Subject: bottle unscrambler for small filling lines

Hello,

Our customers fill sauces and cosmetics on small lines, and one person spends the day setting empty plastic bottles upright. We want a floor-standing robotic bottle unscrambler: loose bottles are tipped in, and upright bottles come out one behind another. We expect to build 60 a year.

The usual bottle is 40 mm across, 130 mm long and weighs 14 g. Others are 28 to 50 mm across, and the heaviest weighs 150 g. Bottles arrive lying either way round. The rate must be adjustable from 20 to 40 a minute. Each bottle goes base down onto the filler's infeed conveyor, whose top is 870 mm above the floor.

People fill the machine by hand, over an edge no higher than 1,050 mm, and will rest a 20 kg sack inside it.

The floor space is 2,700 x 1,650 mm with doors shut. A cable tray hangs at 2,000 mm, and covers must open beneath it. The goods lift takes 500 kg. Two people must be able to roll the machine into place, where it then stands firm on an uneven floor. There is 220 V single-phase supply, with 1.8 kW to spare, and air at 0.5 MPa. The rooms are dry, but machines are wiped down daily, so nothing that touches a bottle may rust.

An emergency stop, or lifting the hopper's cover, must stop everything. It may start again only when someone resets it on purpose.

Materials and bought items should stay under €9,000 a machine. We are a packaging-machine shop with two fitters for this job, and we have no budget for moulds or press dies.

Regards

## Design

**What the bottles demand**

1. **Work from 1.5 s a bottle.** That is 40 a minute. Bottles 130 mm long need a belt speed of at least 40 x 0.13 = 5.2 m/min. The heaviest bottle weighs only 1.5 N, so speed sizes the handling end. The 20 kg sack (200 N) sizes the hopper.

**Fitting the hopper into 2,700 mm**

2. **The hopper stands behind the belt, not at its end.** In a row, the hopper's 1,280 mm, the cabinet's 960, the outlet's 418 and the belt drive's 162 make 2,820 mm, which is too long. Bottles also lie across the lifter, so from behind they drop already in line with the belt.

3. **A cleated belt lifts them at 47 degrees.** A pocketed disc would need a new disc for each bottle size. The belt is 654 mm wide, with 30 cleats 12 mm high. At about 34 cleats a minute and four bottles to a cleat it can offer 136 a minute, which leaves room for many to fall back.

4. **One 120 W worm gearmotor turns both paddle and lifter.** It gives 16 N m at the paddle. A 15:40 chain makes that 43 N m at the lifter's head, before losses. The whole 200 N on the slope, with friction of 0.4, needs 200 x (0.73 + 0.27) x 0.038 m = 7.6 N m. The worm holds the load at a stop.

5. **The hopper floor is 3 mm stainless.** As a 670 mm span, 444 wide, it sees 200 x 670 / 4 / 666 = 50 MPa. A 2 mm sheet would sag 3.4 times as far. Floor and chute end about 16 and 15 mm from the belt, less than the smallest bottle.

6. **The filling edge is 925 mm high, and the lid is short.** A flat lid over the whole hopper, hinged at the same height, would swing up to about 2,200 mm and hit the cable tray. This one covers the paddle and the lifter's upper part, and reaches 1,740. Three friction hinges hold 33 N m against the lid's 25. A second cover closes the filling mouth, because the paddle lies within arm's reach of it. It hangs behind the same top bar and reaches 1,655 mm; two more of these hinges hold 22 N m against its 18, the most it gives, at 27 degrees.

**One row only**

7. **Surplus bottles return by gravity.**
   - Rubber flaps pass 53 mm above the lifter belt: room for one 40 mm bottle, not two.
   - A sloping plate leaves room on the lane belt for one row.
   - Two air jets blow off stacked bottles. Their nozzles slide 50 - 28 = 22 mm on their posts; at one fixed height they would suit only one size.
   - A floor and gutter, both steeper than 25 degrees, lead back through a window in the right cheek.

8. **The lane belt runs at about 13 m/min.** This is 2.5 times the need, so gaps open between bottles. Two 10 mm rods leave a 42 mm lane, and slotted tabs set it from 18 to 62. A small cylinder holds the next bottle back during a pick. Its pad reaches down to 12 mm above the belt, through a gap in the rear rod. Above the rod it would start at 26 mm and catch only the top 2 mm of a 28 mm bottle. A bow over the pad joins the rod's two ends, because the short one has only one bracket.

**Standing a bottle up, whichever way it lies**

9. **Four simple axes do it.** A bought six-axis arm would take most of the €9,000. A tipping chute is cheap but must be shaped for each bottle. Here a carriage travels 257 mm, a lift 200 mm, a wrist tips 90 degrees, and the cup turns 180 degrees when the neck points the wrong way.

10. **A crank drives the carriage.** Moving 257 mm in 0.35 s peaks at 1.5 m/s. A 10 mm lead screw would have to turn at 8,800 rpm. A 250 mm crank and equal link need only 38 degrees, and the 400 W servo stays on the stand.

| Axis | Needed | Available |
|---|---|---|
| Carriage | about 6 kg x 8.4 m/s² x 0.47 m = 24 N m | 40 N m at the gearbox flange |
| Lift | about 2.4 kg x (9.8 + 10) = 48 N | 180 N, 100 W servo on a 10 mm lead screw |
| Wrist | 1.5 N x 0.108 m = 0.16 N m to hold the bottle | 1.8 N m vane actuator |
| Grip, bottle upright | 0.15 kg x (9.8 + 10) m/s² / 0.5 friction = 6 N | 314 mm² x 0.06 MPa = 19 N |

    The moving masses are estimates. The lift screw can run back under load, so its motor has a brake. Profile rails guide carriage and lift. Two 6902 bearings carry the wrist, so its actuator doesn't carry the arm.

11. **The stand is 15 mm aluminium plate.** Its foot has a milled edge that sets it upright. Dowels locate stand, rails, motor mount and wrist housing, so the fitters don't have to align them by eye.

**Wiping, rolling, stopping**

12. **Stainless 304 for frames, skins and chutes.** The frames are 40 x 40 x 3 tube. Cheeks and deck are 5 mm because they carry bearings and the arm. Closing panels are 1.5 or 2 mm: each extra millimetre on the rear panel alone adds 0.96 x 0.67 x 7.9 = 5 kg.

13. **Seven casters and six screw feet.** On its feet, the machine's wheels hang 2 mm clear.

14. **Emergency stop, lid switch and the mouth cover's switch open both channels of a safety relay.** It drops both contactors, the air dump valve and the lift brake. Only the reset button closes it again.

15. **Cables and hoses.** The belt and lifter motors' leads cross the hopper bay, through glands and grommets. Grommets and the screen's post cover the deck's cable holes. Hoses loop from a bar on the stand's cover to the head, each at least 130 mm longer than its farthest reach.

**Making 60 a year without dies**

- Skins, chutes and brackets: laser-cut and folded. Cheeks and deck: laser-cut and drilled. Doors and front panel: turret-punched, so one louvre tool serves them all.
- Frames: sawn tube, drilled in jigs and welded. Rivet nuts give threads where the inside can't be reached.
- Arm plates: laser-cut aluminium, drilled in jigs, with bearing seats, pilots and locating faces machined.
- Lane belt rollers, shafts and pins: turned or ground bar. Lifter rollers: sawn tube with turned hubs, reamed in line after welding.
- Shoe: turned acetal. Stop and pusher pad: acetal, sawn or laser-cut. Flaps: laser-cut rubber.
- Bought: motors, actuators, rails, ball screw, bearings, belts, chain, sensors and control gear.

**Assembly and service**

1. Weld the hopper frame with its left cheek, and the cabinet frame.
2. Build liner, bed, rollers, paddle and chain aside, and slide them in from the right. Lace the belt, then fit hopper floor, rear wall and right cheek.
3. Add the return chute, bolt the two frames together, and fit casters and feet.
4. Slide in the wired backplate; fit side panel, deck and front panel.
5. Build the lane belt on the bench, then mount it with guides and sensors.
6. Build the arm from its stand outward, add the outlet, and lower both onto the deck's dowels.
7. Tighten the stand's nuts from below, then fit rear panel, hose bar, screen, lid and mouth cover; pipe, wire and test.

The lifter's right-hand bearings are tightened from outside; the nuts of the left ones lie between cheek and liner. Its laced belt comes off with the rollers in place.

**Check against the brief**

- 20 to 40 a minute: 20 is to be tested, 40 is missed. Even with carriage, wrist and turn moving together, lifting, turning, lowering, pushing, lifting, returning and lowering take 0.14 + 0.40 + 0.30 + 0.28 + 0.30 + 0.35 + 0.14 = 1.91 s with the carriage's 0.35 s and rated speeds elsewhere, or 31 a minute before the lift's acceleration. At 10 m/s² its four strokes add 4 x 0.05 = 0.20 s, which leaves 28 at best. Reaching 40 takes a second arm, so that each has 3 s a bottle; it adds weight and cost, and in line its 470 mm rail is longer than the 2,700 - 2,400 = 300 mm of floor still free. Question to the buyer: would a top rate of 28 at best do, or is there more floor?
- Feed: to be tested. I expect about half the lifted bottles to slide back, and an occasional jam at the mouth of the rods. Plate and rods must be set with real bottles.
- 28 to 50 mm bottles: met. Lane, flaps and sensors adjust. The jets' nozzles slide from 28 + 12 = 40 to 50 + 12 = 62 mm above the belt, so they blow 12 mm over every size. The hold-back's pad spans 12 to 40 mm above the belt, and the bottles' middles lie at 28 / 2 = 14 to 50 / 2 = 25 mm.
- 150 g: met, 19 N of grip against 6 N needed.
- Base down at 870 mm: the outlet height is met; reliable standing is to be tested.
- Filling edge: met, 925 mm against 1,050.
- 20 kg sack: met, 50 MPa, or 100 if only half the floor's width bears it, against a yield of about 210 MPa for 304.
- Floor space: met, 2,400 x 1,466 mm over the feet, within 2,700 x 1,650.
- Cable tray: met, 1,740 mm with the lid open and 1,655 mm with the mouth cover open, under the tray's 2,000.
- 500 kg: 458 kg without screens, which may add 42 at most; to be weighed with them.
- Rolling and standing firm: met by seven casters for 150 kg each under 458 kg, and by six screw feet that can each reach 60 mm lower; the push for two people is to be tested.
- 1.8 kW: met. Motors total 680 W and the 24 V supply 120 W; even with half the input lost, that draws 800 / 0.5 = 1,600 W.
- Air at 0.5 MPa: met; the valves and cylinders are chosen for it. The pusher's two 10 mm bores give 2 x 78.5 x 0.5 = 78.5 N to slide a 1.5 N bottle.
- No rust on bottle surfaces: met by the stainless, anodised aluminium, plastic and rubber. The lacings of both belts are stainless, and the screws and nuts in hopper, return chute, lane and outlet are ordered in stainless too, except the lane's zinc-plated slot nuts, which lie inside the beam's grooves, where no bottle touches them.
- Stop and reset: met by the circuit; to be proved on the first machine.
- €9,000: not costed; the parts list must be priced before release. Simple axes, standard motors and die-free parts serve it.
- No moulds or dies: met.
- 60 a year with two fitters: not shown. They have at most 2 x 52 / 60 = 1.7 fitter-weeks a machine; the hours for each assembly step are still to be added up.

The arm has no guard of its own. The line must be fenced there before it runs: with screens on the machine round arm and outlet, their door switched in series with the lid. The mouth cover is switched the same way, so each refill stops the machine until it is reset. From the front, a hand reaches the lifter's head over the sloping plate and through the open return chute: fixed screens must close both. Still to be worked out are the door, the screens' fixings, and how far each opening that bottles pass must lie from moving parts.

The model doesn't show these yet:
- Screens: no release without them.
- Second arm: release waits for the buyer's answer.

design.py (build123d, millimetres) builds the pieces and their assembly, and ends with product, the parts list, where each made piece names the folder of its shop programs. Its other words: bodies: what moves as one, the first standing still; joins: how the copies of a body hold; joints: a tree, each at 0 in the pose drawn; loops: pins that close a linkage; couples: gears, screws, belts and cables; cables: drawn only; order: each copy with the way it comes from, and how far; show: about six seconds of the product at work; carries: the load of its use; yearly: how many are made in a year; spec: the ratings, loads, sizes and flows of such a product; turn: leaves its place by turning; drives: what moves each axis; tools: tool points with their payload; unit: two parts of one bought reducer or screw. Part 1 of 5:

FILE: design.py
"""Robotic bottle unscrambler: hopper and lifter, single-file belt, four-axis suction arm, control cabinet."""
import math
from collections import namedtuple

from build123d import *


RIGHT, LEFT, BACK, FRONT, UP, DOWN = (1, 0, 0), (-1, 0, 0), (0, 1, 0), (0, -1, 0), (0, 0, 1), (0, 0, -1)
CUT = Mode.SUBTRACT

# ---- Frames and skins
TUBE, TUBE_WALL, TUBE_R = 40, 3, 4
HALF = TUBE / 2
BASE_Z, SKIN, PANEL_T, BRACKET_T, LEG_T = 115, 2, 1.5, 3, 4
BAY_W, BAY_TOP, DEPTH = 860, 815, 1280
CAB_W, CAB_D, DECK_Z, DECK_T = 960, 620, 790, 5
CAB_END, CAB_MID, CAB_TOP = BAY_W + CAB_W, BAY_W + CAB_W / 2, DECK_Z - DECK_T
LOW_Z, HIGH_Z, SILL_TOP = BASE_Z + HALF, CAB_TOP - HALF, BASE_Z + TUBE
FRONT_RAIL_Z = BAY_TOP - SKIN - HALF
SIDE_RAIL_X = (BAY_W + HALF, 1560, CAB_END - HALF)
FRAME_SCREW_Z, ACCESS_D = (270, 440, 610), 12
SIDE_SCREW_Y = (100, CAB_D / 2, CAB_D - 100)
PLATE_T, CASTER_OFF, CASTER_PITCH, CASTER_H, WHEEL_D, TRAIL = 10, 130, 60, 103, 75, 16
PLATE_Z = BASE_Z - PLATE_T
FEET = [(-27, 88, 0), (1828, -40, 130), (20, 1306, -70), (740, 1306, -110), (1828, 660, -124), (900, 660, -70)]  # x, y, heading
TIE_X, TIE_CASTER, TIE_SCREW_Y = 732, (796, 205), (160, 300, 440)  # the tie plate reaches under the cabinet
LOUVRE_L, LOUVRE_W, LOUVRE_H = 95, 18, 6
PANEL_W, PANEL_H, PANEL_Z, PANEL_EDGE, PANEL_LOUVRES = 708, 454, 442, 11, (416, 30, 2, 9)  # pitch across and up, columns, rows
DOOR_W, DOOR_H, DOOR_D, DOOR_GAP, DOOR_LOUVRES = 436, 584, 16, 3, (140, 32, 2, 13)
DOOR_Z, DOOR_OFF, DOOR_NOTCH = (BASE_Z + CAB_TOP) / 2, (DOOR_W + DOOR_GAP) / 2, 3 * PANEL_T
HINGE_OFF, HINGE_Y, HINGE_RISE = 439, -6, 208
LATCH_X, LATCH_Z, LATCH_BARREL, LATCH_HOLE = 1368, 460, 20, 20.5
MULLION_W, MULLION_T, MULLION_Y, PAD_T = 25, 6, DOOR_D + 3, 4  # the doors squeeze the foam pad by a quarter
CAM_Y = MULLION_Y + MULLION_T
HATCH_Y, HATCH_Z, HATCH_W, HATCH_H = 598, 324, 405, 297
ISOLATOR, INLET, LIFT_GLAND, AIR_SET, AIR_HOLE = (530, 620), (480, 220), (300, 660), (490, 400), (390, 450)  # y, z on the right side, away from the carriage

# ---- Hopper and hood
CHEEK_T, HOPPER_W, CHEEK_TOP, CHEEK_KNEE_Y, REAR_TOP = 5, 760, 1160, 830, 925
INNER_X = HOPPER_W - CHEEK_T
CHEEK_FRONT, RIGHT_CHEEK_FRONT, CHEEK_SHOULDER, REAR_WALL_Y = 125, 250, (205, 1005), 1253
LEAD_HOLE, SPARE_HOLE = (80, 620), (1020, 1000)
LEVEL_EYE, SENSOR_HOLE, LEAD_GLANDS = (1100, 590), (150, 620), [(LEAD_HOLE[0], LEAD_HOLE[1] + z) for z in (16, -16)]
STIFFENER_SCREWS = [(215, 1075), (435, 1075), (655, 1075), (875, 1065), (1085, 965)]
BAR_Y, BAR_T, BAR_Z, BAR_H = 800, 15, 1130, 60
LID_FRONT, LID_REAR, LID_LIP, LID_RIB_Y = 225, 792, 36, 480
LID_AXIS_Y, LID_AXIS_Z, LID_HINGE_X = 793, CHEEK_TOP + 9, (45, HOPPER_W / 2, HOPPER_W - 45)
RIB_T, SWITCH_T, SWITCH_PITCH, SWITCH_GAP, SWITCH_Z = 6, 11, 18, 3, CHEEK_TOP - 14  # the lid switch and its magnet stand face to face
LID_TAB_X = HOPPER_W + 2 * SWITCH_T + SWITCH_GAP
MOUTH_FRONT, MOUTH_FLAT, MOUTH_REAR, MOUTH_LOW, MOUTH_LIP = 823, 43, 1284, 926, 30  # the mouth cover falls from the top bar to the filling edge
MOUTH_AXIS_Y, MOUTH_HINGE_X, MOUTH_SWITCH = BAR_Y + BAR_T + 7, (130, 630), (844, 1106)
MOUTH_TAB_X = LID_TAB_X + BRACKET_T  # this switch stands on a plate
RETURN_X, RETURN_Y, RETURN_TOP, RETURN_FRONT = 1160, 574, 1135, 235
RETURN_FEET, RETURN_LOW, RETURN_FALL = (300, 500), 950, 0.5  # the return floor falls toward the gutter
GUTTER_X, GUTTER_START, GUTTER_FALL, GUTTER_TURN, GUTTER_END, GUTTER_FOOT = 852, (122, 882), 0.47, 720, 990, 440  # between cheek and cabinet, falling to the rear
WINDOW_Y, WINDOW_TOP = (690, 1000), 770  # behind the paddle and above the cleats; the hopper is filled no higher

# ---- Lifter and paddle
HEAD_Y, HEAD_Z, SLOPE, CENTRES = 255, 955, 47, 925
PADDLE_Y, PADDLE_Z, PADDLE_LEAN, FLAP_X, FLAP_L, BLADE_T, BLADE_R = 615, 875, 53, 110, 570, 5, 80
FLAP_R, FLAP_SET, FLAP_SCREW_R = 118, (-16, 20), 70  # the flaps pass 53 over the belt, one bottle and not two; their slots give 37 to 73
FLAP_SCREW_X = [30 + 170 * k for k in range(4)]
SHAFT_D, SHAFT_PLAY, SHAFT_START, SHAFT_END, PADDLE_START = 20, 0.02, 7, 792, -96
ROLLER_D, ROLLER_X, ROLLER_L = 70, 106, 628
HUB_T, HUB_INSET, HUB_L, BOSS_D, BOSS_SCREW, FLAT_L, FLAT_DEPTH = 10, 13, 27, 34, 20, 10, 1  # the hubs are held by set screws on flats, so no weld touches a shaft
HUB_X = (ROLLER_X + HUB_INSET, ROLLER_X + ROLLER_L - HUB_INSET)
HUB_SCREW_X = (HUB_X[0] - BOSS_SCREW, HUB_X[1] + BOSS_SCREW)
HUB_FLATS = [x - SHAFT_START for x in HUB_SCREW_X]
LIFTER_BELT_T, BELT_EDGE, CLEAT_H, CLEAT_T, CLEATS = 3, 13, 12, 5, 30  # one row of bottles to a cleat; the belt overhangs each end of the rollers
V_GUIDE, V_GUIDE_PLAY = (6, 4), 0.5  # K6 profile: root and height
CLEAT_R = ROLLER_D / 2 + LIFTER_BELT_T + CLEAT_H
LINER_X, LINER_T, LINER_FRONT, LINER_TOP, LINER_FALL = 82, 3, 180, 1037, 9
LINER_IN = LINER_X + LINER_T
LINER_POSTS = [(345, 930), (760, 880), (1180, 820), (1120, 560), (560, 480)]
BED_T, BED_START, BED_L, BED_X, BED_W = 3, 45, 825, ROLLER_X + 1, ROLLER_L - 2
FLOOR_GAP, FLOOR_RISE, FLOOR_SLOPE, FLOOR_L = 4, 70, 34, 444  # the cleats rise past its lip, 16 from the belt
FLANGE_PITCH, TAKE_UP = 71, 20  # UFL004 flange bearing
KEY_L, KEY_W, KEY_DEPTH = 25, 6, 3.5  # DIN 6885
CHAIN_PITCH, CHAIN_H, CHAIN_W, TOOTH_W, TOOTH_H = 9.525, 8.2, 13.5, 5.3, 2  # ISO 606, 06B-1
SPROCKET_X, SPROCKET_L, HEAD_TEETH, HEAD_BOSS, PADDLE_TEETH, PADDLE_BOSS = 42, 25, 40, 44, 15, 36
SHOE_D, SHOE_T, SHOE_Y, SHOE_Z, SHOE_SLOT = 36, 25, 280, -49.5, (-30, -82)  # along and under the liner's top edge
SHOE_BORE, SHOE_PLAY = 12, 0.2
CASE_L, CASE_LIP, CASE_W = 520, 26, LINER_X - CHEEK_T - 1
GEAR_PLATE_T = 12

# ---- Single-file belt
BEAM_X, BEAM_L, BEAM_W, BEAM_H, SLOT_Z = -78, 1903, 120, 40, 865
LANE_Y, BEAM_TOP = BEAM_W / 2, SLOT_Z + BEAM_H / 2
DRIVE_X, IDLER_X, DRUM_D, BELT_W, BELT_T = -112, 1862, 58, 100, 2
DRUM_Z, BELT_TOP = BEAM_TOP - DRUM_D / 2, BEAM_TOP + BELT_T
END_T, END_SCREW_X, END_TOP = 10, (-70, -52, -34), 890
MOTOR_Z, MOTOR_OFFSET, MOTOR_PCD, GEARHEAD_L, MOTOR_SLOT = 770.5, 18, 104, 60, (-2, 6)  # 90 mm gearmotor face; it slides to tension its belt
PULLEY_D, PULLEY_TEETH = 37, 24  # HTD 5M
IDLER_T, IDLER_START, IDLER_SCREW_X, TENSION_X, AXLE_END = 8, 1775, (1792, 1814), 1758, 11
HANGER_X, HANGER_PITCH, LEG_X = (32, 833), 32, 1662
SLOPE_BRACKET_X, JET_X, GUIDE_X, REAR_GUIDE_X, SENSOR_X = (120, 745), (905, 985), (1210, 1460, 1710), (1340, 1580, 1710), (1305, 1535)
BRACKET_TOP, BRACKET_HOLE_Y, GUIDE_BRACKET_T = 897, 13, 5
GUIDE_D, GUIDE_END, GUIDE_Y, FLARE_R = 10, 1860, 34, 50
FRONT_FLARE, REAR_FLARE = (1160, [(100, 10)]), (1320, [(180, 4), (110, 19)])  # x of the first bend, then length and angle of each leg
EYE_Z, PICK_EYES = 913, [(1871, 913), (1858, 923)]  # at the stop the lower beam sees neck or base, the upper only a base
IDLER_NOSE, STOP_SCREW_X = 46, (1887, 1901)
HOLD_X, HOLD_Y, HOLD_Z, HOLD_L, HOLD_STROKE, HOLD_RISER = 1685, 112, 912, 60, 22, 200  # holds the queue back while a bottle is picked
HOLD_PORTS = (14, HOLD_L - 8)
HOLD_GAP = 18  # half the gap in the rear guide rod, through which the pad reaches
CHUTE_SLOPE, CHUTE_L, CHUTE_RISE = 36, 101, 25  # it ends 3 from the cleats and 15 from the belt
SLOPE_X, SLOPE_L, SLOPE_FOOT, SLOPE_LEAN, SLOPE_H, SLOPE_SET = 5, 1030, 64, 27, 128, (-16, 10)  # it leaves room on the belt for one bottle
GATE_X, GATE_W, GATE_UP = 838, 192, 66
STRAP_X, STRAP_Y, STRAP_T = 1325, 88, 4
BOTTLE_D, BOTTLE_L, NEXT_BOTTLE_X = 40, 130, 1730

# ---- Screen box
BOX_X, BOX_FRONT, BOX_REAR, BOX_Z, BOX_W, BOX_H, BOX_LEAN = 1351, 158, 292, 1080, 282, 250, 9
POST_Y, POST_D, COLLAR_H, COLLAR_BORE = 225, 45, 40, 34
SCREEN_UP, SCREEN_CUT, BUTTON_UP, BUTTON_PITCH, BUTTON_D, LEGEND_T = 166, (192, 138), 38, 66, 22, 1  # 7 inch panel cut-out, 22 mm controls
BEACON_X, BEACON_Y, BEACON_BASE, HEIGHT = 1438, 245, 62, 1500

# ---- Manipulator
PICK_X, ARM_Z, PLACE_X, OUTLET_Z = 1815, 1015, 2180, 870
CUP_REACH = ARM_Z - BELT_TOP - BOTTLE_D
TRANSFER = PLACE_X - PICK_X - CUP_REACH - BOTTLE_D / 2
LIFT_DOWN, LIFT_UP, LEAD, PUSH = OUTLET_Z + BOTTLE_L / 2 - ARM_Z, 120, 10, 80
BACK_OFF, SLIDE_OFF = 16, 22  # the cup draws back while the pusher starts the bottle off
STAND_X, STAND_Y, STAND_T = 1600, 369, 15
STAND_BACK = STAND_Y + STAND_T
RAIL_X, RAIL_Z, RAIL_L, RAIL_END, BLOCK_X = 1752, 830, 470, 25, (1795, 1922)  # HGR15 rail
RAIL_W, BUFFER_D, BUFFER_H, DOWEL_D = 15, 12, 12, 4  # the blocks meet a buffer 10 or more past each end of their stroke
CARRIAGE_BACK = STAND_Y - 28  # HGH15 height
CARRIAGE_Y = CARRIAGE_BACK - STAND_T
CRANK_X, CRANK_Z, CRANK_L, CRANK_Y, PIN_X, LINK_T = 1735, 905, 250, 366, 1895, 12
CRANK_LEAN = math.degrees(math.asin((PIN_X - CRANK_X) / 2 / CRANK_L))
CRANK_SWING, CRANK_CLEAR = (math.degrees(math.asin((PIN_X + travel - CRANK_X) / 2 / CRANK_L)) - CRANK_LEAN for travel in (TRANSFER, TRANSFER - BACK_OFF))
ELBOW_X, ELBOW_Z = (CRANK_X + PIN_X) / 2, CRANK_Z + CRANK_L * math.cos(math.radians(CRANK_LEAN))
SERVO_Y, SLEEVE_BORE, PIN_WASHER_T = 450, 8.2, 4
GEARBOX_PILOT, GEARBOX_PCD, OUTPUT_D, OUTPUT_PCD, RECESS_D, RECESS_L = 64, 79, 40, 31.5, 40.02, 1.5  # size 64 planetary head; output flange to ISO 9409-1
PIN_HEAD_Y = STAND_Y + LINK_T + PIN_WASHER_T
POST_X, LIFT_RAIL_Z, LIFT_RAIL_L, LIFT_RAIL_END, LIFT_BLOCK_Z = 1912, 890, 280, 20, 1010  # MGN15 rail
BLOCK_FACE, LIFT_SPACER, LIFT_T = CARRIAGE_Y - 16, 35, 10  # the spacer keeps the wrist's switches 11 from the crank
LIFT_BACK = BLOCK_FACE - LIFT_SPACER
LIFT_Y = LIFT_BACK - LIFT_T
SCREW_X, SCREW_Y, SCREW_TOP, MOUNT_Z, MOUNT_H, NUT_Z, NUT_H = 1868, 300, 1195, 835, 60, 1005, 40
SCREW_END, LOCK_NUT_Z, LOCK_NUT_H = -31, -21, 6.5  # shaft end for an FK8 support: 8, M8 x 1, then 6
BLOCK_R, SERVO_PILOT, SERVO_PILOT_L, COUPLING_HOLE, COUPLING_HOLE_Z, BALL_NUT_D = 2, 30, 4, 22, 26, 24
HOUSING, HOUSING_L, HOUSING_R, HOUSING_PITCH, HOUSING_BORE, HOUSING_SEAT, SPACER_D, SPACER_L = 50, 44, 4, 38, 25, 30, 27.8, 16
WRIST_D, WRIST_L, WRIST_SOCKET_L, COLLAR_SCREW_Z, SET_SCREW_HOLE, KEY_HOLE = 15.01, 56, 12, 8, 4.2, 6
DAMPER_R, DAMPER_Z, DAMPER_EAR, HORN_L = 35, WRIST_L + 7, 32, 14  # the arm's horn ends both strokes on a shock absorber
VANE_D, VANE_L, VANE_PCD, VANE_PILOT, VANE_SOCKET, VANE_SWITCH_L, HOLDER_SOCKET_L = 50, 40, 40, 16, 8.05, 25, 16
WRIST_PORTS, TURN_PORTS = (45, 0), (142, 218)  # degrees round each actuator
ARM_T, ARM_H, ARM_END_Y, HEAD_T, CUP_H, CUP_PRESS, HOLDER_H = 12, 40, 95, 6, 25, 4, 36
ARM_TOP, HOLDER_Z = ARM_Z + ARM_H / 2, ARM_Z - CUP_REACH + CUP_H
COVER_X, COVER_W, COVER_Y, COVER_TOP, COVER_T = 1555, 190, 305, 1060, 4
HOSE_X, HOSE_Y, HOSE_T, EJECTOR_Y, CABLE_TIE_Z = 1728, 255, 5, 184, (1120, 1140)
OUTLET_X, OUTLET_FRONT, OUTLET_REAR, OUTLET_BAR_Z, OUTLET_BAR_H, PUSHER_Y = 2215, 35, 245, 850, 45, 112
DECK_WAYS = {"head": (HOSE_X, HOSE_Y), "sensors": (1250, 215), "jets": (925, 75), "outlet": (1735, 160)}
DECK_LEADS = {  # diameter and place of each tube and lead in its grommet
    "head": [(4, -4, 8), (4, 4, 8), (6, -4, 1), (6, 4, 1), (6, 0, -7), (4, 7, -6), (3, -8, -5), (3, 0, 12)],
    "outlet": [(4, 0, -3), (4, 0, 3), (4, 8, 0), (3, -7, 0), (4, 0, -9), (4, 0, 9)], "sensors": [(4, 0, 0)], "jets": [(6, 0, 0)]}
SERVO_W, SERVO_R, SERVO_GAP = 60, 8, 2

# ---- Control gear
BACKPLATE_T, BACKPLATE_Z, BACKPLATE_H = 2.5, 170, 560
BACKPLATE_Y = CAB_D - TUBE - BACKPLATE_T
DIN_X, DIN_L, DIN_Z, DIN_H = 930, 760, (640, 470), 7.5  # EN 60715 rail, 35 x 7.5
DRIVE_UNIT_X, VALVE_X, LOW_ROW_Z, EARTH_X = (1230, 1310), 1560, 275, 1000
EARTH_STUD = (CAB_MID, CAM_Y, 260)

# ---- Standard parts
CAP, BUTTON, SUNK, HEX, SET = "ISO4762", "ISO7380", "ISO10642", "ISO4017", "ISO4026"
SCREW_WORD = {CAP: "Cap screw", BUTTON: "Button screw", SUNK: "Sunk screw", HEX: "Hex bolt", SET: "Set screw"}
DOWEL_FIT = 0.01  # ISO 2338 m6 in a reamed hole
PITCH = {3: 0.5, 4: 0.7, 5: 0.8, 6: 1, 8: 1.25, 16: 2}
CLEARANCE = {3: 3.4, 4: 4.5, 5: 5.5, 6: 6.6, 8: 9}
CAP_HEAD = {3: (5.5, 2.5), 4: (7, 3), 5: (8.5, 4), 6: (10, 5), 8: (13, 6)}  # across, key
BUTTON_HEAD = {4: (7.6, 2.2), 5: (9.5, 2.75), 6: (10.5, 3.3)}  # across, high
HEX_HEAD = {5: (8, 3.5), 8: (13, 5.3)}  # flats, high
NUT = {4: (7, 3.2), 5: (8, 4.7), 6: (10, 5.2), 8: (13, 6.8), 12: (18, 6), 16: (24, 14.8)}  # flats, high
CLINCH_HOLE = 6.4  # for M5, of the hardened grade for stainless sheet
RIVET = {5: (7, 12), 6: (9, 14)}  # rivet nuts: across, long
WASHER = {3: (3.2, 7, 0.5), 4: (4.3, 9, 0.8), 5: (5.3, 10, 1), 6: (6.4, 17, 3)}  # the M6 is a heavy one, for slots
BALL_BEARING = {6001: (12, 17.1, 22.9, 28, 8), 6902: (15, 19.2, 23.8, 28, 7)}  # bore, inner ring, outer ring, outside, width
JOURNAL_D, SEAT_D, SEAT_L, SHOULDER_D, LEAD_IN = 12.01, 27.99, 8, 24, 0.5  # for the 6001: shaft k6, seat M7
SLIP_D, SUPPORT_SEAT = 11.98, 28.02
BEND_R = {1.5: 1.5, 2: 2, 3: 4, 4: 5, 5: 7}  # inside radius by sheet thickness


# ======================================================================== Where the pieces stand
def at(x, y, z, way=UP, x_dir=None):
    """A place whose own Z points along way."""
    return Plane((x, y, z), x_dir or (BACK if way[0] else RIGHT), way).location


def spot(place, x=0, y=0, z=0):
    return (place * Pos(x, y, z)).position


def heading(place, way):
    return spot(place, *way) - place.position


def ring(pcd, count, start=45):
    return [(pcd / 2 * math.cos(a), pcd / 2 * math.sin(a)) for a in (math.radians(start + 360 * k / count) for k in range(count))]


def corners(w, h):
    return [(i * w / 2, j * h / 2) for i in (-1, 1) for j in (-1, 1)]


def beam_side(x, rear=False, z=0):
    """On the front or rear face of the conveyor beam, own Y pointing into it."""
    return Pos(x, BEAM_W * rear, z) * Rot(0, 0, 180 * rear)


def gutter_z(y):
    return GUTTER_START[1] - GUTTER_FALL * (y - GUTTER_START[0])


def return_z(x):
    return DECK_Z + 4 + RETURN_FALL * (x - BAY_W)


def valley_x(y):
    """Where the return floor meets the gutter's."""
    return BAY_W + (gutter_z(y) - return_z(BAY_W)) / RETURN_FALL


ALONG_Y, UPRIGHT, BOTH = Rot(0, 0, 90), Rot(0, -90, 0), (False, True)
LIFTER = Pos(0, HEAD_Y, HEAD_Z) * Rot(-SLOPE, 0, 0)  # own Y runs down to the tail
TAIL = LIFTER * Pos(0, CENTRES, 0)
PADDLE = Pos(0, PADDLE_Y, PADDLE_Z) * Rot(PADDLE_LEAN, 0, 0)
BLADES = [PADDLE * Rot(a, 0, 0) * Pos(FLAP_X, 0, 0) for a in (0, 180)]
LINER = Pos(LINER_X, LINER_FRONT, LINER_TOP) * Rot(-LINER_FALL, 0, 0)
SHOE = LINER * Pos(0, SHOE_Y, SHOE_Z)
HEAD_HUB, TAIL_HUB, PADDLE_HUB = (Pos(p.position) * Rot(90, 0, 0) for p in (LIFTER, TAIL, PADDLE))  # keys and flats to the front, own Y up
CHUTE = Pos(LINER_IN, BEAM_W, SLOT_Z + CHUTE_RISE) * Rot(CHUTE_SLOPE, 0, 0)
FLOOR = Pos(spot(TAIL, LINER_IN, -FLOOR_RISE, CLEAT_R + FLOOR_GAP)) * Rot(FLOOR_SLOPE, 0, 0)
BED_SCREWS = [LIFTER * Pos(0, BED_START + BED_L / 2 + k * 270, ROLLER_D / 2 - 24) for k in (-1, 0, 1)]
FOOT_PLATES = [Pos(x, y, PLATE_Z) * Rot(0, 0, a) for x, y, a in FEET]
CASTERS = [p * Pos(CASTER_OFF, 0, 0) for p in FOOT_PLATES] + [Pos(*TIE_CASTER, PLATE_Z)]
FLANGE_UNITS = [s * at(x, 0, 0, RIGHT) for x, s in ((CHEEK_T, LIFTER), (CHEEK_T, TAIL), (HOPPER_W, LIFTER), (HOPPER_W, TAIL), (HOPPER_W, Pos(0, PADDLE_Y, PADDLE_Z)))]
INSERTS = [at(CHEEK_T, HEAD_Y, HEAD_Z, RIGHT, DOWN), *FLANGE_UNITS[1:]]
JACKS = [TAIL * Pos(x, -60, 0) for x in (CHEEK_T + 10, HOPPER_W + 10)]
LEFT_HINGES, RIGHT_HINGES = ([Pos(CAB_MID + s * HINGE_OFF, HINGE_Y, DOOR_Z + k * HINGE_RISE) for k in (-1, 1)] for s in (-1, 1))
LID_HINGES = [Pos(x, LID_AXIS_Y, LID_AXIS_Z) for x in LID_HINGE_X]
MOUTH_HINGES = [Pos(x, MOUTH_AXIS_Y, LID_AXIS_Z) * Rot(0, 0, 180) for x in MOUTH_HINGE_X]
RETURN_FLOOR = Plane((BAY_W, RETURN_Y, return_z(BAY_W)), (1, 0, RETURN_FALL), (-RETURN_FALL, 0, 1))
GUTTER_FLOOR = Plane((HOPPER_W, *GUTTER_START), RIGHT, (0, GUTTER_FALL, 1))
VALLEY_END = GUTTER_START[0] + (GUTTER_START[1] - return_z(GUTTER_X)) / GUTTER_FALL
SLOPE_FACE = Pos(0, SLOPE_FOOT, BRACKET_TOP) * Rot(90 - SLOPE_LEAN, 0, 0)  # own Y up the plate's back, own Z to the front
BOX_FACE = Pos(BOX_X, BOX_FRONT, BOX_Z) * Rot(90 - BOX_LEAN, 0, 0)
BUTTONS = [BOX_FACE * Pos((k - 1.5) * BUTTON_PITCH, BUTTON_UP, 0) for k in range(4)]
CONTROLS = BUTTONS[:1] + [p * Pos(0, 0, LEGEND_T) for p in BUTTONS[1:]]  # reset, start, stop, emergency stop
QUEUE_EYES = [beam_side(x, rear) * at(0, -4, EYE_Z, FRONT) for x in SENSOR_X for rear in BOTH]
EYES = QUEUE_EYES + [beam_side(x, rear) * at(0, -4 - IDLER_T, z, FRONT) for x, z in PICK_EYES for rear in BOTH]
EYE_PLATE_X = (PICK_EYES[0][0] + PICK_EYES[1][0]) / 2
GUIDE_TABS = [beam_side(x, rear, BRACKET_TOP) for rear, xs in zip(BOTH, (GUIDE_X, REAR_GUIDE_X)) for x in xs]
CRANK = Pos(CRANK_X, CRANK_Y, CRANK_Z) * Rot(0, CRANK_LEAN, 0) * Rot(90, 0, 0)  # own Y along it, own Z to the front
LINK = Pos(PIN_X, STAND_Y + LINK_T, CRANK_Z) * Rot(0, -CRANK_LEAN, 0) * Rot(90, 0, 0)
WRIST = at(PICK_X, LIFT_Y, ARM_Z, FRONT)
TURN = at(PICK_X, LANE_Y, ARM_TOP - VANE_L, DOWN)
DAMPERS = [WRIST * at(0, DAMPER_R, DAMPER_Z, RIGHT), WRIST * at(-DAMPER_R, 0, DAMPER_Z, FRONT)]
TRANSFER_BUFFERS = [(x, STAND_Y, RAIL_Z) for x in (RAIL_X - BUFFER_D / 2, RAIL_X + RAIL_L + BUFFER_D / 2)]
LIFT_BUFFERS = [(POST_X, CARRIAGE_Y, z) for z in (LIFT_RAIL_Z - BUFFER_D / 2, LIFT_RAIL_Z + LIFT_RAIL_L + BUFFER_D / 2)]
LINK_EYES = [LINK * at(0, y, 0, DOWN) for y in (CRANK_L, 0)]
BEARINGS_6001 = [at(DRIVE_X, -8, DRUM_Z, BACK), at(DRIVE_X, BEAM_W, DRUM_Z, BACK), at(IDLER_X, 3, DRUM_Z, BACK), at(IDLER_X, BEAM_W - AXLE_END, DRUM_Z, BACK), LINK * Pos(0, CRANK_L, 0), LINK]
BEARINGS_6902 = [WRIST * Pos(0, 0, HOUSING_L - z) for z in (HOUSING_SEAT, 7)]
MODULES = {  # on the DIN rails: width, height, depth, rail, x of each copy
    "Main breaker": (36, 82, 70, 0, [965]), "Branch breaker": (18, 82, 70, 0, [1000, 1020, 1040]), "Contactor": (45, 78, 86, 0, [1080, 1130]),
    "Safety relay": (23, 100, 114, 0, [1180]), "Power supply": (40, 125, 113, 0, [1230]), "PLC": (130, 90, 80, 0, [1340]), "Relay module": (90, 78, 55, 0, [1490]),
    "Speed controller": (60, 100, 100, 1, [980, 1060]), "Terminal strip": (186, 48, 42, 1, [1250, 1560])}

PLACES = {
    "Sill": [Pos(x, SKIN + TUBE, LOW_Z) * ALONG_Y for x in (CHEEK_T + HALF, INNER_X - HALF)],
    "Front rail": [Pos(CHEEK_T, SKIN + HALF, z) for z in (LOW_Z, FRONT_RAIL_Z)],
    "Bay post": [Pos(x, SKIN + HALF, SILL_TOP) * UPRIGHT for x in (CHEEK_T + HALF, BAY_W - HALF)],
    "Cross tube": [Pos(CHEEK_T + TUBE, y, LOW_Z) for y in (DEPTH / 2, DEPTH - SKIN - HALF)],
    "Front post": [Pos(BAY_W + HALF, HALF, BASE_Z) * UPRIGHT, Pos(CAB_END - HALF, HALF, BASE_Z) * Rot(0, 0, 180) * UPRIGHT],
    "Rear post": [Pos(x, CAB_D - HALF, BASE_Z) * UPRIGHT for x in (BAY_W + HALF, CAB_END - HALF)],
    "Long rail": [Pos(BAY_W + TUBE, y, z) for z in (LOW_Z, HIGH_Z) for y in (HALF, CAB_D - HALF)],
    "Side rail": [Pos(SIDE_RAIL_X[0], TUBE, z) * ALONG_Y for z in (LOW_Z, HIGH_Z)] + [Pos(x, CAB_D - TUBE, z) * Rot(0, 0, -90) for x, z in ((SIDE_RAIL_X[2], LOW_Z), (SIDE_RAIL_X[2], HIGH_Z), (SIDE_RAIL_X[1], HIGH_Z))],
    "Mullion": [Pos(CAB_MID, MULLION_Y, SILL_TOP)],
    "Door pad": [Pos(CAB_MID, MULLION_Y, LATCH_Z)],
    "Foot plate": FOOT_PLATES,
    "Tie plate": [Pos(TIE_X, 0, PLATE_Z)],
    "Levelling foot": [Pos(x, y, 0) for x, y, _ in FEET],
    "Foot nut": [Pos(x, y, BASE_Z) for x, y, _ in FEET] + [at(x, y, PLATE_Z, DOWN) for x, y, _ in FEET],
    "Caster fork": CASTERS,
    "Caster wheel": [p * at(TRAIL, 0, WHEEL_D / 2 - CASTER_H, BACK) for p in CASTERS],
    "Front skin": [Pos(CHEEK_T, 0, BASE_Z)],
    "Front panel": [Pos(BAY_W / 2, -PANEL_T, PANEL_Z)],
    "Side hatch": [at(0, HATCH_Y, HATCH_Z, LEFT)],
    "Left door": [Pos(CAB_MID - DOOR_OFF, 0, DOOR_Z)],
    "Right door": [Pos(CAB_MID + DOOR_OFF, 0, DOOR_Z)],
    "Door tongue": [Pos(CAB_MID, DOOR_D, DOOR_Z)],
    "Hinge pin half": RIGHT_HINGES,
    "Hinge door half": RIGHT_HINGES,
    "Left hinge pin half": LEFT_HINGES,
    "Left hinge door half": LEFT_HINGES,
    "Latch body": [Pos(LATCH_X, 0, LATCH_Z)],
    "Latch handle": [Pos(LATCH_X, 0, LATCH_Z)],
    "Latch cam": [Pos(LATCH_X, CAM_Y, LATCH_Z)],
    "Partition": [Pos(BAY_W - SKIN, 0, 0)],
    "Side panel": [Pos(CAB_END, 0, 0)],
    "Rear panel": [Pos(BAY_W, CAB_D, BASE_Z)],
    "Cabinet floor": [Pos(BAY_W, TUBE, SILL_TOP)],
    "Deck": [Pos(BAY_W, 0, CAB_TOP)],
    "Left cheek": [Pos()],
    "Right cheek": [Pos(INNER_X, 0, 0)],
    "Cheek stiffener": [Pos(CHEEK_T, 0, 0)],
    "Drip tray": [Pos(CHEEK_T, SKIN + TUBE, SILL_TOP)],
    "Rear wall": [Pos(CHEEK_T, REAR_WALL_Y, SILL_TOP + SKIN)],
    "Rear rim": [Pos(HOPPER_W / 2, REAR_WALL_Y + SKIN, REAR_TOP - 35)],
    "Top bar": [Pos(CHEEK_T, BAR_Y, BAR_Z)],
    "Lid": [Pos(0, LID_FRONT, CHEEK_TOP)],
    "Lid rib": [Pos(HOPPER_W / 2, LID_RIB_Y, CHEEK_TOP)],
    "Hinge rib": [Pos(HOPPER_W / 2, LID_REAR, CHEEK_TOP)],
    "Mouth cover": [Pos(0, MOUTH_FRONT, CHEEK_TOP)],
    "Mouth rib": [Pos(HOPPER_W / 2, MOUTH_FRONT, CHEEK_TOP)],
    "Lid hinge fixed leaf": LID_HINGES + MOUTH_HINGES,
    "Lid hinge lid leaf": LID_HINGES + MOUTH_HINGES,
    "Lid magnet": [at(LID_TAB_X, LID_RIB_Y, SWITCH_Z, LEFT), at(MOUTH_TAB_X, *MOUTH_SWITCH, LEFT)],
    "Lid switch": [at(HOPPER_W, LID_RIB_Y, SWITCH_Z, RIGHT), at(HOPPER_W + BRACKET_T, *MOUTH_SWITCH, RIGHT)],
    "Switch plate": [Pos(HOPPER_W, 0, 0)],
    "Return wall": [Pos(HOPPER_W, 0, DECK_Z)],
    "Return floor": [RETURN_FLOOR.location],
    "Gutter floor": [GUTTER_FLOOR.location],
    "Gutter wall": [Pos(0, 0, GUTTER_FOOT)],
    "Return foot": [Pos(RETURN_X, y, DECK_Z) for y in RETURN_FEET],
    "Liner": [LINER],
    "Chain case": [LINER],
    "Chain cover": [LINER],
    "Chain shoe": [SHOE * at(-SHOE_PLAY, 0, 0, LEFT)],
    "Shoe pin": [SHOE * at(0, 0, 0, LEFT)],
    "Liner post": [at(CHEEK_T, y, z, RIGHT) for y, z in LINER_POSTS],
    "Slide bed": [LIFTER * Pos(BED_X, BED_START, ROLLER_D / 2)],
    "Bed post": [p * at(x, 0, 0, way) for x, way in ((BED_X, LEFT), (BED_X + BED_W, RIGHT)) for p in BED_SCREWS],
    "Hopper floor": [FLOOR],
    "Lifter roller": [s * Pos(ROLLER_X, 0, 0) for s in (LIFTER, TAIL)],
    "Roller hub": [at(*spot(s, x), way) for s in (LIFTER, TAIL) for x, way in zip(HUB_X, (LEFT, RIGHT))],
    "Head shaft": [HEAD_HUB * Pos(SHAFT_START, 0, 0)],
    "Tail shaft": [TAIL_HUB * Pos(SHAFT_START, 0, 0)],
    "Paddle shaft": [PADDLE_HUB * Pos(PADDLE_START, 0, 0)],
    "Paddle blade": BLADES,
    "Paddle flap": BLADES,
    "Flap strip": BLADES,
    "Shaft key": [s * Pos(x, 0, SHAFT_D / 2 - KEY_DEPTH) for s, x in ((HEAD_HUB, SPROCKET_X + SPROCKET_L / 2), (PADDLE_HUB, SPROCKET_X + SPROCKET_L / 2), (PADDLE_HUB, -46))],
    "Head sprocket": [HEAD_HUB * at(SPROCKET_X, 0, 0, RIGHT)],
    "Paddle sprocket": [PADDLE_HUB * at(SPROCKET_X, 0, 0, RIGHT)],
    "Lifter chain": [Pos(SPROCKET_X + SPROCKET_L - TOOTH_W / 2, 0, 0)],
    "Cleated belt": [LIFTER * Pos(ROLLER_X, 0, 0)],
    "Flange bearing housing": FLANGE_UNITS,
    "Flange bearing insert": INSERTS,
    "Jack block": JACKS,
    "Jack nut": [p * at(0, 0, 0, FRONT, UP) for p in JACKS],
    "Gearmotor plate": [at(-GEAR_PLATE_T, PADDLE_Y, PADDLE_Z, RIGHT)],
    "Lifter motor": [Pos(-GEAR_PLATE_T, PADDLE_Y, PADDLE_Z)],
    "Lifter motor output": [PADDLE_HUB * at(PADDLE_START, 0, 0, RIGHT)],
    "Level sensor": [at(HOPPER_W, *LEVEL_EYE, RIGHT)],
    "Thin nut": [at(INNER_X, *LEVEL_EYE, LEFT)],
    "Conveyor beam": [Pos(BEAM_X, LANE_Y, SLOT_Z)],
    "Bearing plate": [at(DRIVE_X, -END_T, DRUM_Z, BACK)],
    "Motor plate": [at(DRIVE_X, BEAM_W + END_T, DRUM_Z, FRONT)],
    "Drive roller": [at(DRIVE_X, 0, DRUM_Z, BACK)],
    "Idler roller": [at(IDLER_X, 3, DRUM_Z, BACK)],
    "Idler axle": [at(IDLER_X, 0, DRUM_Z, BACK)],
    "Idler plate": [Pos(IDLER_X, y, DRUM_Z) for y in (0, BEAM_W + IDLER_T)],
    "Tension block": [beam_side(TENSION_X, rear, SLOT_Z) for rear in BOTH],
    "Tracking nut": [at(TENSION_X - 10, y, SLOT_Z - 12, LEFT, UP) for y in (-6, BEAM_W + 6)],
    "Bearing 6001 inner": BEARINGS_6001,
    "Bearing 6001 outer": BEARINGS_6001,
    "Flat belt": [Pos(DRIVE_X, LANE_Y, DRUM_Z)],
    "Belt motor": [Pos(DRIVE_X, BEAM_W, MOTOR_Z)],
    "Belt motor shaft": [at(DRIVE_X, BEAM_W, MOTOR_Z + MOTOR_OFFSET, BACK)],
    "Roller pulley": [at(DRIVE_X, BEAM_W + END_T + 2, DRUM_Z, BACK, LEFT)],
    "Motor pulley": [at(DRIVE_X, BEAM_W + END_T + 2, MOTOR_Z + MOTOR_OFFSET, BACK)],
    "Conveyor toothed belt": [Pos(DRIVE_X, BEAM_W + END_T + 13, 0)],
    "Belt guard": [Pos(DRIVE_X, BEAM_W, END_TOP)],
    "Gusset": [Pos(0, BEAM_W, BAY_TOP)],
    "Hanger plate": [Pos(x, 0, FRONT_RAIL_Z) for x in HANGER_X],
    "Conveyor leg": [beam_side(LEG_X, rear, DECK_Z) for rear in BOTH],
    "Chute": [Pos(HOPPER_W / 2, BEAM_W, SLOT_Z)],
    "Guide bracket": [beam_side(x, z=BRACKET_TOP) for x in SLOPE_BRACKET_X + JET_X] + GUIDE_TABS,
    "Guide tab": GUIDE_TABS,
    "Guide rod": [Pos(FRONT_FLARE[0], GUIDE_Y, BRACKET_TOP + 3 + GUIDE_D / 2)],
    "Rear guide rod": [Pos(REAR_FLARE[0], BEAM_W - GUIDE_Y, BRACKET_TOP + 3 + GUIDE_D / 2) * Rot(180, 0, 0)],
    "Short guide rod": [at(HOLD_X + HOLD_GAP, BEAM_W - GUIDE_Y, BRACKET_TOP + 3 + GUIDE_D / 2, RIGHT)],
    "Guide bow": [Pos(HOLD_X, BEAM_W - GUIDE_Y, BRACKET_TOP + 3 + GUIDE_D)],
    "Sloping plate": [Pos(SLOPE_X, 0, BRACKET_TOP)],
    "Gate": [SLOPE_FACE * Pos(GATE_X + GATE_W / 2, GATE_UP, BRACKET_T)],
    "Air jet": [Pos(x, BRACKET_HOLE_Y, BRACKET_TOP) for x in JET_X],
    "Sensor post": [beam_side(x, rear, SLOT_Z) for x in SENSOR_X for rear in BOTH],
    "Eye plate": [at(EYE_PLATE_X, -IDLER_T, END_TOP), at(EYE_PLATE_X, BEAM_W + IDLER_T + 4, END_TOP)],
    "Fibre head": EYES,
    "Fibre nut": [p * at(0, 0, -4, DOWN) for p in EYES],
    "Amplifier plate": [Pos(STRAP_X, STRAP_Y, DECK_Z)],
    "Fibre amplifier": [Pos(STRAP_X, STRAP_Y + 45, DECK_Z + STRAP_T)],
    "Jet valve": [Pos(1010, 30, DECK_Z)],
    "Bottle stop": [Pos(PICK_X + BOTTLE_L / 2, BEAM_W + IDLER_T / 2, END_TOP)],
    "Hold-back bracket": [Pos(HOLD_X, HOLD_RISER, DECK_Z)],
    "Hold-back cylinder": [Pos(HOLD_X, HOLD_Y, HOLD_Z)],
    "Hold-back pad": [Pos(HOLD_X, HOLD_Y, HOLD_Z)],
    "Held bottle": [at(PICK_X + BOTTLE_L / 2, LANE_Y, BELT_TOP + BOTTLE_D / 2, LEFT)],
    "Next bottle": [at(NEXT_BOTTLE_X - BOTTLE_L, LANE_Y, BELT_TOP + BOTTLE_D / 2, RIGHT)],
    "Post flange": [Pos(BOX_X, POST_Y, DECK_Z)],
    "Screen post": [Pos(BOX_X, POST_Y, DECK_Z + 2)],
    "Post collar": [Pos(BOX_X, POST_Y, BOX_Z - COLLAR_H)],
    "Screen box": [Pos(BOX_X, BOX_FRONT, BOX_Z)],
    "Box side": [Pos(x, BOX_FRONT, BOX_Z) for x in (BOX_X - BOX_W / 2, BOX_X + BOX_W / 2 - SKIN)],
    "Box cover": [at(BOX_X, BOX_REAR, BOX_Z + BOX_H / 2, BACK)],
    "Touch screen": [BOX_FACE * Pos(0, SCREEN_UP, 0)],
    "Screen glass": [BOX_FACE * Pos(0, SCREEN_UP + 4, 7)],
    "Green button": CONTROLS[:2],
    "Red button": CONTROLS[2:3],
    "Emergency stop": CONTROLS[3:],
    "Button nut": [p * at(0, 0, -SKIN, DOWN) for p in BUTTONS],
    "Legend plate": BUTTONS[1:],
    "Beacon base": [Pos(BEACON_X, BEACON_Y, BOX_Z + BOX_H)],
    "Beacon dome": [Pos(BEACON_X, BEACON_Y, BOX_Z + BOX_H + BEACON_BASE)],
    "Stand foot": [Pos(STAND_X, STAND_BACK, DECK_Z)],
    "Stand plate": [Pos(STAND_X, STAND_BACK, DECK_Z)],
    "Transfer rail": [at(RAIL_X, STAND_Y, RAIL_Z, FRONT)],
    "Transfer block": [at(x, STAND_Y, RAIL_Z, FRONT) for x in BLOCK_X],
    "Transfer servo": [Pos(CRANK_X, STAND_BACK, CRANK_Z)],
    "Transfer servo output": [CRANK],
    "Crank": [CRANK],
    "Link": [LINK],
    "Link cap": LINK_EYES,
    "Buffer": [at(*p, FRONT) for p in TRANSFER_BUFFERS + LIFT_BUFFERS],
    "Crank pin": [at(ELBOW_X, CRANK_Y, ELBOW_Z, BACK)],
    "Carriage pin": [at(PIN_X, CARRIAGE_BACK, CRANK_Z, BACK)],
    "Pin washer": [at(ELBOW_X, PIN_HEAD_Y, ELBOW_Z, FRONT), at(PIN_X, PIN_HEAD_Y, CRANK_Z, FRONT)],
    "Carriage": [Pos(POST_X, CARRIAGE_BACK, RAIL_Z)],
    "Lift rail": [at(POST_X, CARRIAGE_Y, LIFT_RAIL_Z, FRONT, UP)],
    "Lift block": [at(POST_X, CARRIAGE_Y, LIFT_BLOCK_Z, FRONT, UP)],
    "Lift spacer": [Pos(POST_X, BLOCK_FACE, LIFT_BLOCK_Z)],
    "Motor mount": [Pos(SCREW_X, SCREW_Y, MOUNT_Z)],
    "Lift servo": [Pos(SCREW_X, SCREW_Y, MOUNT_Z)],
    "Lift servo shaft": [Pos(SCREW_X, SCREW_Y, MOUNT_Z)],
    "Coupling": [Pos(SCREW_X, SCREW_Y, MOUNT_Z + 13)],
    "Screw support": [Pos(SCREW_X, SCREW_Y, MOUNT_Z + MOUNT_H)],
    "Screw support ring": [Pos(SCREW_X, SCREW_Y, MOUNT_Z + MOUNT_H)],
    "Screw lock nut": [Pos(SCREW_X, SCREW_Y, MOUNT_Z + MOUNT_H + LOCK_NUT_Z)],
    "Ball screw": [Pos(SCREW_X, SCREW_Y, MOUNT_Z + MOUNT_H)],
    "Ball nut": [Pos(SCREW_X, SCREW_Y, NUT_Z + NUT_H)],
    "Nut block": [Pos(SCREW_X, SCREW_Y, NUT_Z)],
    "Lift plate": [Pos(PICK_X, LIFT_BACK, ARM_Z)],
    "Wrist actuator": [WRIST * Pos(0, 0, -LIFT_T)],
    "Wrist actuator shaft": [WRIST * Pos(0, 0, -LIFT_T)],
    "Wrist housing": [WRIST],
    "Bearing 6902 inner": BEARINGS_6902,
    "Bearing 6902 outer": BEARINGS_6902,
    "Bearing spacer": [WRIST * Pos(0, 0, HOUSING_L - 7 - SPACER_L)],
    "Wrist cap": [WRIST * Pos(0, 0, HOUSING_L)],
    "Shock absorber": DAMPERS,
    "Absorber nut": [p * at(0, 0, z, way) for p in DAMPERS for z, way in ((DAMPER_EAR, UP), (DAMPER_EAR - BRACKET_T, DOWN))],
    "Wrist shaft": [WRIST],
    "Wrist collar": [WRIST * Pos(0, 0, 3)],
    "Arm": [Pos(PICK_X - ARM_T / 2, LIFT_Y - WRIST_L, ARM_Z)],
    "Head plate": [Pos(PICK_X, LANE_Y, ARM_TOP)],
    "Turn actuator": [TURN],
    "Turn actuator shaft": [TURN],
    "Cup holder": [Pos(PICK_X, LANE_Y, HOLDER_Z)],
    "Suction cup": [Pos(PICK_X, LANE_Y, HOLDER_Z)],
    "Vacuum fitting": [at(PICK_X + 12, LANE_Y, HOLDER_Z + 11, RIGHT)],
    "Stand cover": [Pos(COVER_X, COVER_Y, DECK_Z)],
    "Hose bar": [Pos(HOSE_X, HOSE_Y, COVER_TOP)],
    "Cable tie": [Pos(HOSE_X, HOSE_Y + 2, z) for z in CABLE_TIE_Z],
    "Ejector": [Pos(HOSE_X, EJECTOR_Y, COVER_TOP + HOSE_T)],
    "Outlet bar": [Pos(OUTLET_X, OUTLET_FRONT, OUTLET_BAR_Z)],
    "Outlet floor": [Pos(OUTLET_X, OUTLET_REAR, OUTLET_Z)],
    "Pusher cylinder": [Pos(PLACE_X, PUSHER_Y, OUTLET_Z)],
    "Pusher rods": [Pos(PLACE_X, PUSHER_Y, OUTLET_Z)],
    "Pusher pad": [Pos(PLACE_X, PUSHER_Y - 12, OUTLET_Z)],
    "Back-up sensor": [Pos(OUTLET_X + BAR_T / 2, OUTLET_FRONT, OUTLET_BAR_Z + OUTLET_BAR_H / 2)],
    "Backplate": [Pos(CAB_MID, BACKPLATE_Y, BACKPLATE_Z)],
    "DIN rail": [Pos(DIN_X, BACKPLATE_Y, z) for z in DIN_Z],
    **{name: [Pos(x, BACKPLATE_Y - DIN_H, DIN_Z[rail]) for x in xs] for name, (_, _, _, rail, xs) in MODULES.items()},
    "Servo drive": [Pos(x, BACKPLATE_Y, LOW_ROW_Z) for x in DRIVE_UNIT_X],
    "Valve bank": [Pos(VALVE_X, BACKPLATE_Y, LOW_ROW_Z)],
    "Earth bar": [Pos(EARTH_X, BACKPLATE_Y, LOW_ROW_Z)],
    "Earth lug": [Pos(*EARTH_STUD)],
    "Isolator body": [at(CAB_END, *ISOLATOR, RIGHT)],
    "Isolator knob": [at(CAB_END + SKIN, *ISOLATOR, RIGHT)],
    "Air set": [Pos(CAB_END + SKIN, *AIR_SET)],
    "Cable gland": [at(CAB_END + SKIN, *p, RIGHT) for p in (INLET, LIFT_GLAND)] + [at(BAY_W - SKIN, *p, LEFT) for p in LEAD_GLANDS],
    "Gland nut": [at(CAB_END, *p, LEFT) for p in (INLET, LIFT_GLAND)] + [at(BAY_W, *p, RIGHT) for p in LEAD_GLANDS],
    "Plate grommet": [Pos(*DECK_WAYS["head"], COVER_TOP)] + [at(x, *LEAD_HOLE, RIGHT) for x in (0, INNER_X)],
    **{f"{way.capitalize()} grommet": [Pos(x, y, CAB_TOP)] for way, (x, y) in DECK_WAYS.items()},
    "Servo grommet": [Pos(CRANK_X, SERVO_Y, CAB_TOP)],
    "Panel grommet": [at(BAY_W - SKIN, *SENSOR_HOLE, RIGHT), at(CAB_END, *AIR_HOLE, RIGHT)],
}

# ======================================================================== Screwed joints
# A series gives its clearance holes to the pieces in through and its tapped holes to the piece in into.
# heads lie on the work's face, way points into it, grip is the distance to the first thread, or to the nut's seat.
# Screws and nuts on the manipulator, the paddle, the motors and the bearings go in with medium thread locker.
Series = namedtuple("Series", "kind d length grip way heads through into washer", defaults=((), None, False))
KNOB, WING, STUD, COACH = "Star knob", "Wing screw", "Weld stud", "Coach bolt"
PRESS_NUT, RIVET_M5, RIVET_M6 = "Press nut", "Rivet nut M5", "Rivet nut M6"
NUT_HOLE = {PRESS_NUT: CLINCH_HOLE, RIVET_M5: RIVET[5][0], RIVET_M6: RIVET[6][0]}  # these nuts are fast in the last piece of through
PANEL_SCREWS = [(x * (PANEL_W / 2 - PANEL_EDGE), z * (PANEL_H / 2 - PANEL_EDGE)) for x, z in [(x, z) for x in (-1, -1 / 3, 1 / 3, 1) for z in (-1, 1)] + [(-1, 0), (1, 0)]]
FLOOR_SCREWS = [FLOOR * Pos(-LINER_IN, y, -22) for y in (60, FLOOR_L - 60)]
REAR_SCREW_Z, BAR_SCREW_Z = (250, 570, 885), (BAR_Z + 8, BAR_Z + 20)
lugs = lambda unit, z: [spot(unit, 0, s * FLANGE_PITCH / 2, z) for s in (-1, 1)]
slotted = lambda xs, rear, t: [(x, BEAM_W + t if rear else -t, SLOT_Z) for x in xs]
SCREWS = {
    "casters": Series(HEX, 8, 12, 3, UP, [spot(p, *c, -3) for p in CASTERS for c in corners(CASTER_PITCH, CASTER_PITCH)][:-4], ["Caster fork"], "Foot plate"),
    "tie caster": Series(HEX, 8, 12, 3, UP, [spot(CASTERS[-1], *c, -3) for c in corners(CASTER_PITCH, CASTER_PITCH)], ["Caster fork"], "Tie plate"),
    "feet": Series(None, 16, PLATE_T, 0, DOWN, [(x, y, BASE_Z) for x, y, _ in FEET], [], "Foot plate"),
    "frames": Series(CAP, 6, 16, 2 * TUBE_WALL, RIGHT, [(BAY_W - TUBE_WALL, SKIN + HALF, z) for z in FRAME_SCREW_Z], ["Bay post", "Front post"], RIVET_M6),
    "tie": Series(CAP, 6, 25, PLATE_T + TUBE_WALL, UP, [(SIDE_RAIL_X[0], y, PLATE_Z) for y in TIE_SCREW_Y], ["Tie plate", "Side rail"], RIVET_M6),
    "front panel": Series(BUTTON, 5, 8, PANEL_T + SKIN, BACK, [(BAY_W / 2 + x, -PANEL_T, PANEL_Z + z) for x, z in PANEL_SCREWS], ["Front panel", "Front skin"], PRESS_NUT),
    "hatch": Series(BUTTON, 5, 8, PANEL_T, RIGHT, [(-PANEL_T, HATCH_Y + y, HATCH_Z + z) for y, z in corners(HATCH_W - 24, HATCH_H - 44)], ["Side hatch"], "Left cheek"),
    "partition": Series(BUTTON, 5, 16, SKIN + TUBE_WALL, RIGHT, [(BAY_W - SKIN, y, z) for y in SIDE_SCREW_Y[::2] for z in (LOW_Z, HIGH_Z)], ["Partition", "Side rail"], RIVET_M5),
    "side panel": Series(BUTTON, 5, 16, SKIN + TUBE_WALL, LEFT, [(CAB_END + SKIN, y, z) for y in SIDE_SCREW_Y[::2] for z in (LOW_Z, HIGH_Z)], ["Side panel", "Side rail"], RIVET_M5),
    "rear panel": Series(BUTTON, 5, 16, SKIN + TUBE_WALL, FRONT, [(CAB_MID + k * 400, CAB_D + SKIN, z) for k in (-1, 0, 1) for z in (LOW_Z, HIGH_Z)], ["Rear panel", "Long rail"], RIVET_M5),
    "cabinet floor": Series(BUTTON, 6, 16, SKIN + TUBE_WALL, DOWN, [(x, y, SILL_TOP + SKIN) for x in SIDE_RAIL_X[::2] for y in SIDE_SCREW_Y[::2]], ["Cabinet floor", "Side rail"], RIVET_M6),
    "deck": Series(SUNK, 6, 20, DECK_T + TUBE_WALL, DOWN, [(x, y, DECK_Z) for x in SIDE_RAIL_X for y in SIDE_SCREW_Y[::2] if x > RETURN_X or y < BEAM_W], ["Deck", "Side rail"], RIVET_M6),
    "deck corner": Series(SUNK, 6, 20, DECK_T + TUBE_WALL, DOWN, [(BAY_W + 140, CAB_D - HALF, DECK_Z)], ["Deck", "Long rail"], RIVET_M6),  # behind the return chute
    "latch": Series(BUTTON, 4, 6, PANEL_T, FRONT, [(LATCH_X, PANEL_T, LATCH_Z - z) for z in (25, 85)], ["Right door"], "Latch body"),
    "latch cam": Series(BUTTON, 5, 10, 2, FRONT, [(LATCH_X, CAM_Y + 4, LATCH_Z)], ["Latch cam"], "Latch handle"),
    "right cheek": Series(BUTTON, 6, 20, CHEEK_T + TUBE_WALL, LEFT, [(HOPPER_W, DEPTH / 2 + 280 * k, LOW_Z) for k in range(-2, 3)], ["Right cheek", "Sill"], RIVET_M6),
    "tray": Series(BUTTON, 5, 16, SKIN + TUBE_WALL, DOWN, [(x, y, SILL_TOP + SKIN) for x in (CHEEK_T + HALF, INNER_X - HALF) for y in (200, 1150)], ["Drip tray", "Sill"], RIVET_M5),
    "stiffener": Series(BUTTON, 6, 12, CHEEK_T, RIGHT, [(0, y, z) for y, z in STIFFENER_SCREWS], ["Left cheek"], "Cheek stiffener"),
    "rear wall left": Series(BUTTON, 5, 10, CHEEK_T + SKIN, RIGHT, [(0, DEPTH - 11, z) for z in REAR_SCREW_Z], ["Left cheek", "Rear wall"], PRESS_NUT),
    "rear wall right": Series(BUTTON, 5, 10, CHEEK_T + SKIN, LEFT, [(HOPPER_W, DEPTH - 11, z) for z in REAR_SCREW_Z], ["Right cheek", "Rear wall"], PRESS_NUT),
    "rear rim": Series(BUTTON, 5, 8, SKIN, BACK, [(HOPPER_W / 2 + k * 170, REAR_WALL_Y, REAR_TOP - 35) for k in range(-2, 3)], ["Rear wall"], "Rear rim"),
    "top bar left": Series(BUTTON, 5, 12, CHEEK_T, RIGHT, [(0, BAR_Y + BAR_T / 2, z) for z in BAR_SCREW_Z], ["Left cheek"], "Top bar"),
    "top bar right": Series(BUTTON, 5, 16, BRACKET_T + CHEEK_T, LEFT, [(HOPPER_W + BRACKET_T, BAR_Y + BAR_T / 2, z) for z in BAR_SCREW_Z], ["Switch plate", "Right cheek"], "Top bar"),
    "lid hinges": Series(CAP, 4, 10, 3, BACK, [(x + s * 14, BAR_Y - 3, LID_AXIS_Z + 13) for x in LID_HINGE_X for s in (-1, 1)], ["Lid hinge fixed leaf"], "Top bar"),

    "lid leaves": Series(BUTTON, 4, 12, 3 + SKIN, DOWN, [(x + s * 14, LID_AXIS_Y - 16, CHEEK_TOP + SKIN + 3) for x in LID_HINGE_X for s in (-1, 1)], ["Lid hinge lid leaf", "Lid"], "Hinge rib"),
    "lid rib": Series(BUTTON, 5, 8, SKIN, DOWN, [(HOPPER_W / 2 + k * 295, LID_RIB_Y, CHEEK_TOP + SKIN) for k in (-1, 0, 1)], ["Lid"], "Lid rib"),
    "lid magnet": Series(BUTTON, 4, 8, SKIN, LEFT, [(LID_TAB_X + SKIN, LID_RIB_Y + s * SWITCH_PITCH / 2, SWITCH_Z) for s in (-1, 1)], ["Lid"], "Lid magnet"),
    "lid switch": Series(BUTTON, 4, 12, CHEEK_T, RIGHT, [(INNER_X, LID_RIB_Y + s * SWITCH_PITCH / 2, SWITCH_Z) for s in (-1, 1)], ["Right cheek"], "Lid switch"),
    "mouth hinges": Series(CAP, 4, 10, 3, FRONT, [(x + s * 14, BAR_Y + BAR_T + 3, LID_AXIS_Z + 13) for x in MOUTH_HINGE_X for s in (-1, 1)], ["Lid hinge fixed leaf"], "Top bar"),
    "mouth leaves": Series(BUTTON, 4, 12, 3 + SKIN, DOWN, [(x + s * 14, MOUTH_AXIS_Y + 16, CHEEK_TOP + SKIN + 3) for x in MOUTH_HINGE_X for s in (-1, 1)], ["Lid hinge lid leaf", "Mouth cover"], "Mouth rib"),
    "mouth magnet": Series(BUTTON, 4, 8, SKIN, LEFT, [(MOUTH_TAB_X + SKIN, MOUTH_SWITCH[0] + s * SWITCH_PITCH / 2, MOUTH_SWITCH[1]) for s in (-1, 1)], ["Mouth cover"], "Lid magnet"),
    "mouth switch": Series(SUNK, 4, 12, BRACKET_T, RIGHT, [(HOPPER_W, MOUTH_SWITCH[0] + s * SWITCH_PITCH / 2, MOUTH_SWITCH[1]) for s in (-1, 1)], ["Switch plate"], "Lid switch"),
    "return wall": Series(BUTTON, 5, 8, SKIN, LEFT, [(HOPPER_W + SKIN, 505, z) for z in (978, 1112)], ["Return wall"], "Right cheek"),
    "gutter": Series(BUTTON, 5, 8, SKIN, LEFT, [(HOPPER_W + SKIN, GUTTER_END + 32, z) for z in (GUTTER_FOOT + 60, WINDOW_TOP - 10)], ["Gutter wall"], "Right cheek"),
    "return foot": Series(BUTTON, 5, 8, 3, DOWN, [(RETURN_X + 22, y, DECK_Z + 3) for y in RETURN_FEET], ["Return foot"], "Deck"),
    "liner": Series(BUTTON, 6, 12, LINER_T, LEFT, [(LINER_IN, y, z) for y, z in LINER_POSTS], ["Liner"], "Liner post"),
    "bed left": Series(BUTTON, 5, 10, LINER_T, RIGHT, [spot(p, LINER_X) for p in BED_SCREWS], ["Liner"], "Bed post"),
    "bed right": Series(BUTTON, 5, 12, CHEEK_T, LEFT, [spot(p, HOPPER_W) for p in BED_SCREWS], ["Right cheek"], "Bed post"),
    "floor left": Series(BUTTON, 5, 10, BED_T + LINER_T, LEFT, [spot(p, LINER_IN + BED_T) for p in FLOOR_SCREWS], ["Hopper floor", "Liner"], PRESS_NUT),
    "floor right": Series(BUTTON, 5, 12, CHEEK_T + BED_T, LEFT, [spot(p, HOPPER_W) for p in FLOOR_SCREWS], ["Right cheek", "Hopper floor"], PRESS_NUT),
    "chain cover": Series(BUTTON, 5, 6, 2 * SKIN, heading(LINER, DOWN), [spot(LINER, -CASE_W / 2, y, 0) for y in (CASE_LIP - 9, CASE_L - CASE_LIP + 9)], ["Chain cover", "Chain case"], PRESS_NUT),
    "chain shoe": Series(BUTTON, 6, 16, LINER_T, LEFT, [spot(SHOE, LINER_T)], [], "Shoe pin", True),
    **{f"flap {k + 1}": Series(BUTTON, 5, 10, 5, heading(p, BACK), [spot(p, x, -BLADE_T / 2 - 5, FLAP_SCREW_R) for x in FLAP_SCREW_X], ["Flap strip"], "Paddle blade") for k, p in enumerate(BLADES)},
    "left head bearing": Series(STUD, 8, 20, 12, RIGHT, lugs(FLANGE_UNITS[0], 0), ["Flange bearing housing"], "Nut M8"),
    "right bearings": Series(STUD, 8, 20, 12, RIGHT, lugs(FLANGE_UNITS[2], 0) + lugs(FLANGE_UNITS[4], 0), ["Flange bearing housing"], "Nut M8"),
    "left tail bearing": Series(HEX, 8, 25, CHEEK_T + 12, RIGHT, lugs(FLANGE_UNITS[1], -CHEEK_T), ["Flange bearing housing"], "Nut M8"),
    "right tail bearing": Series(COACH, 8, 25, CHEEK_T + 12, RIGHT, lugs(FLANGE_UNITS[3], -CHEEK_T), ["Flange bearing housing"], "Nut M8"),
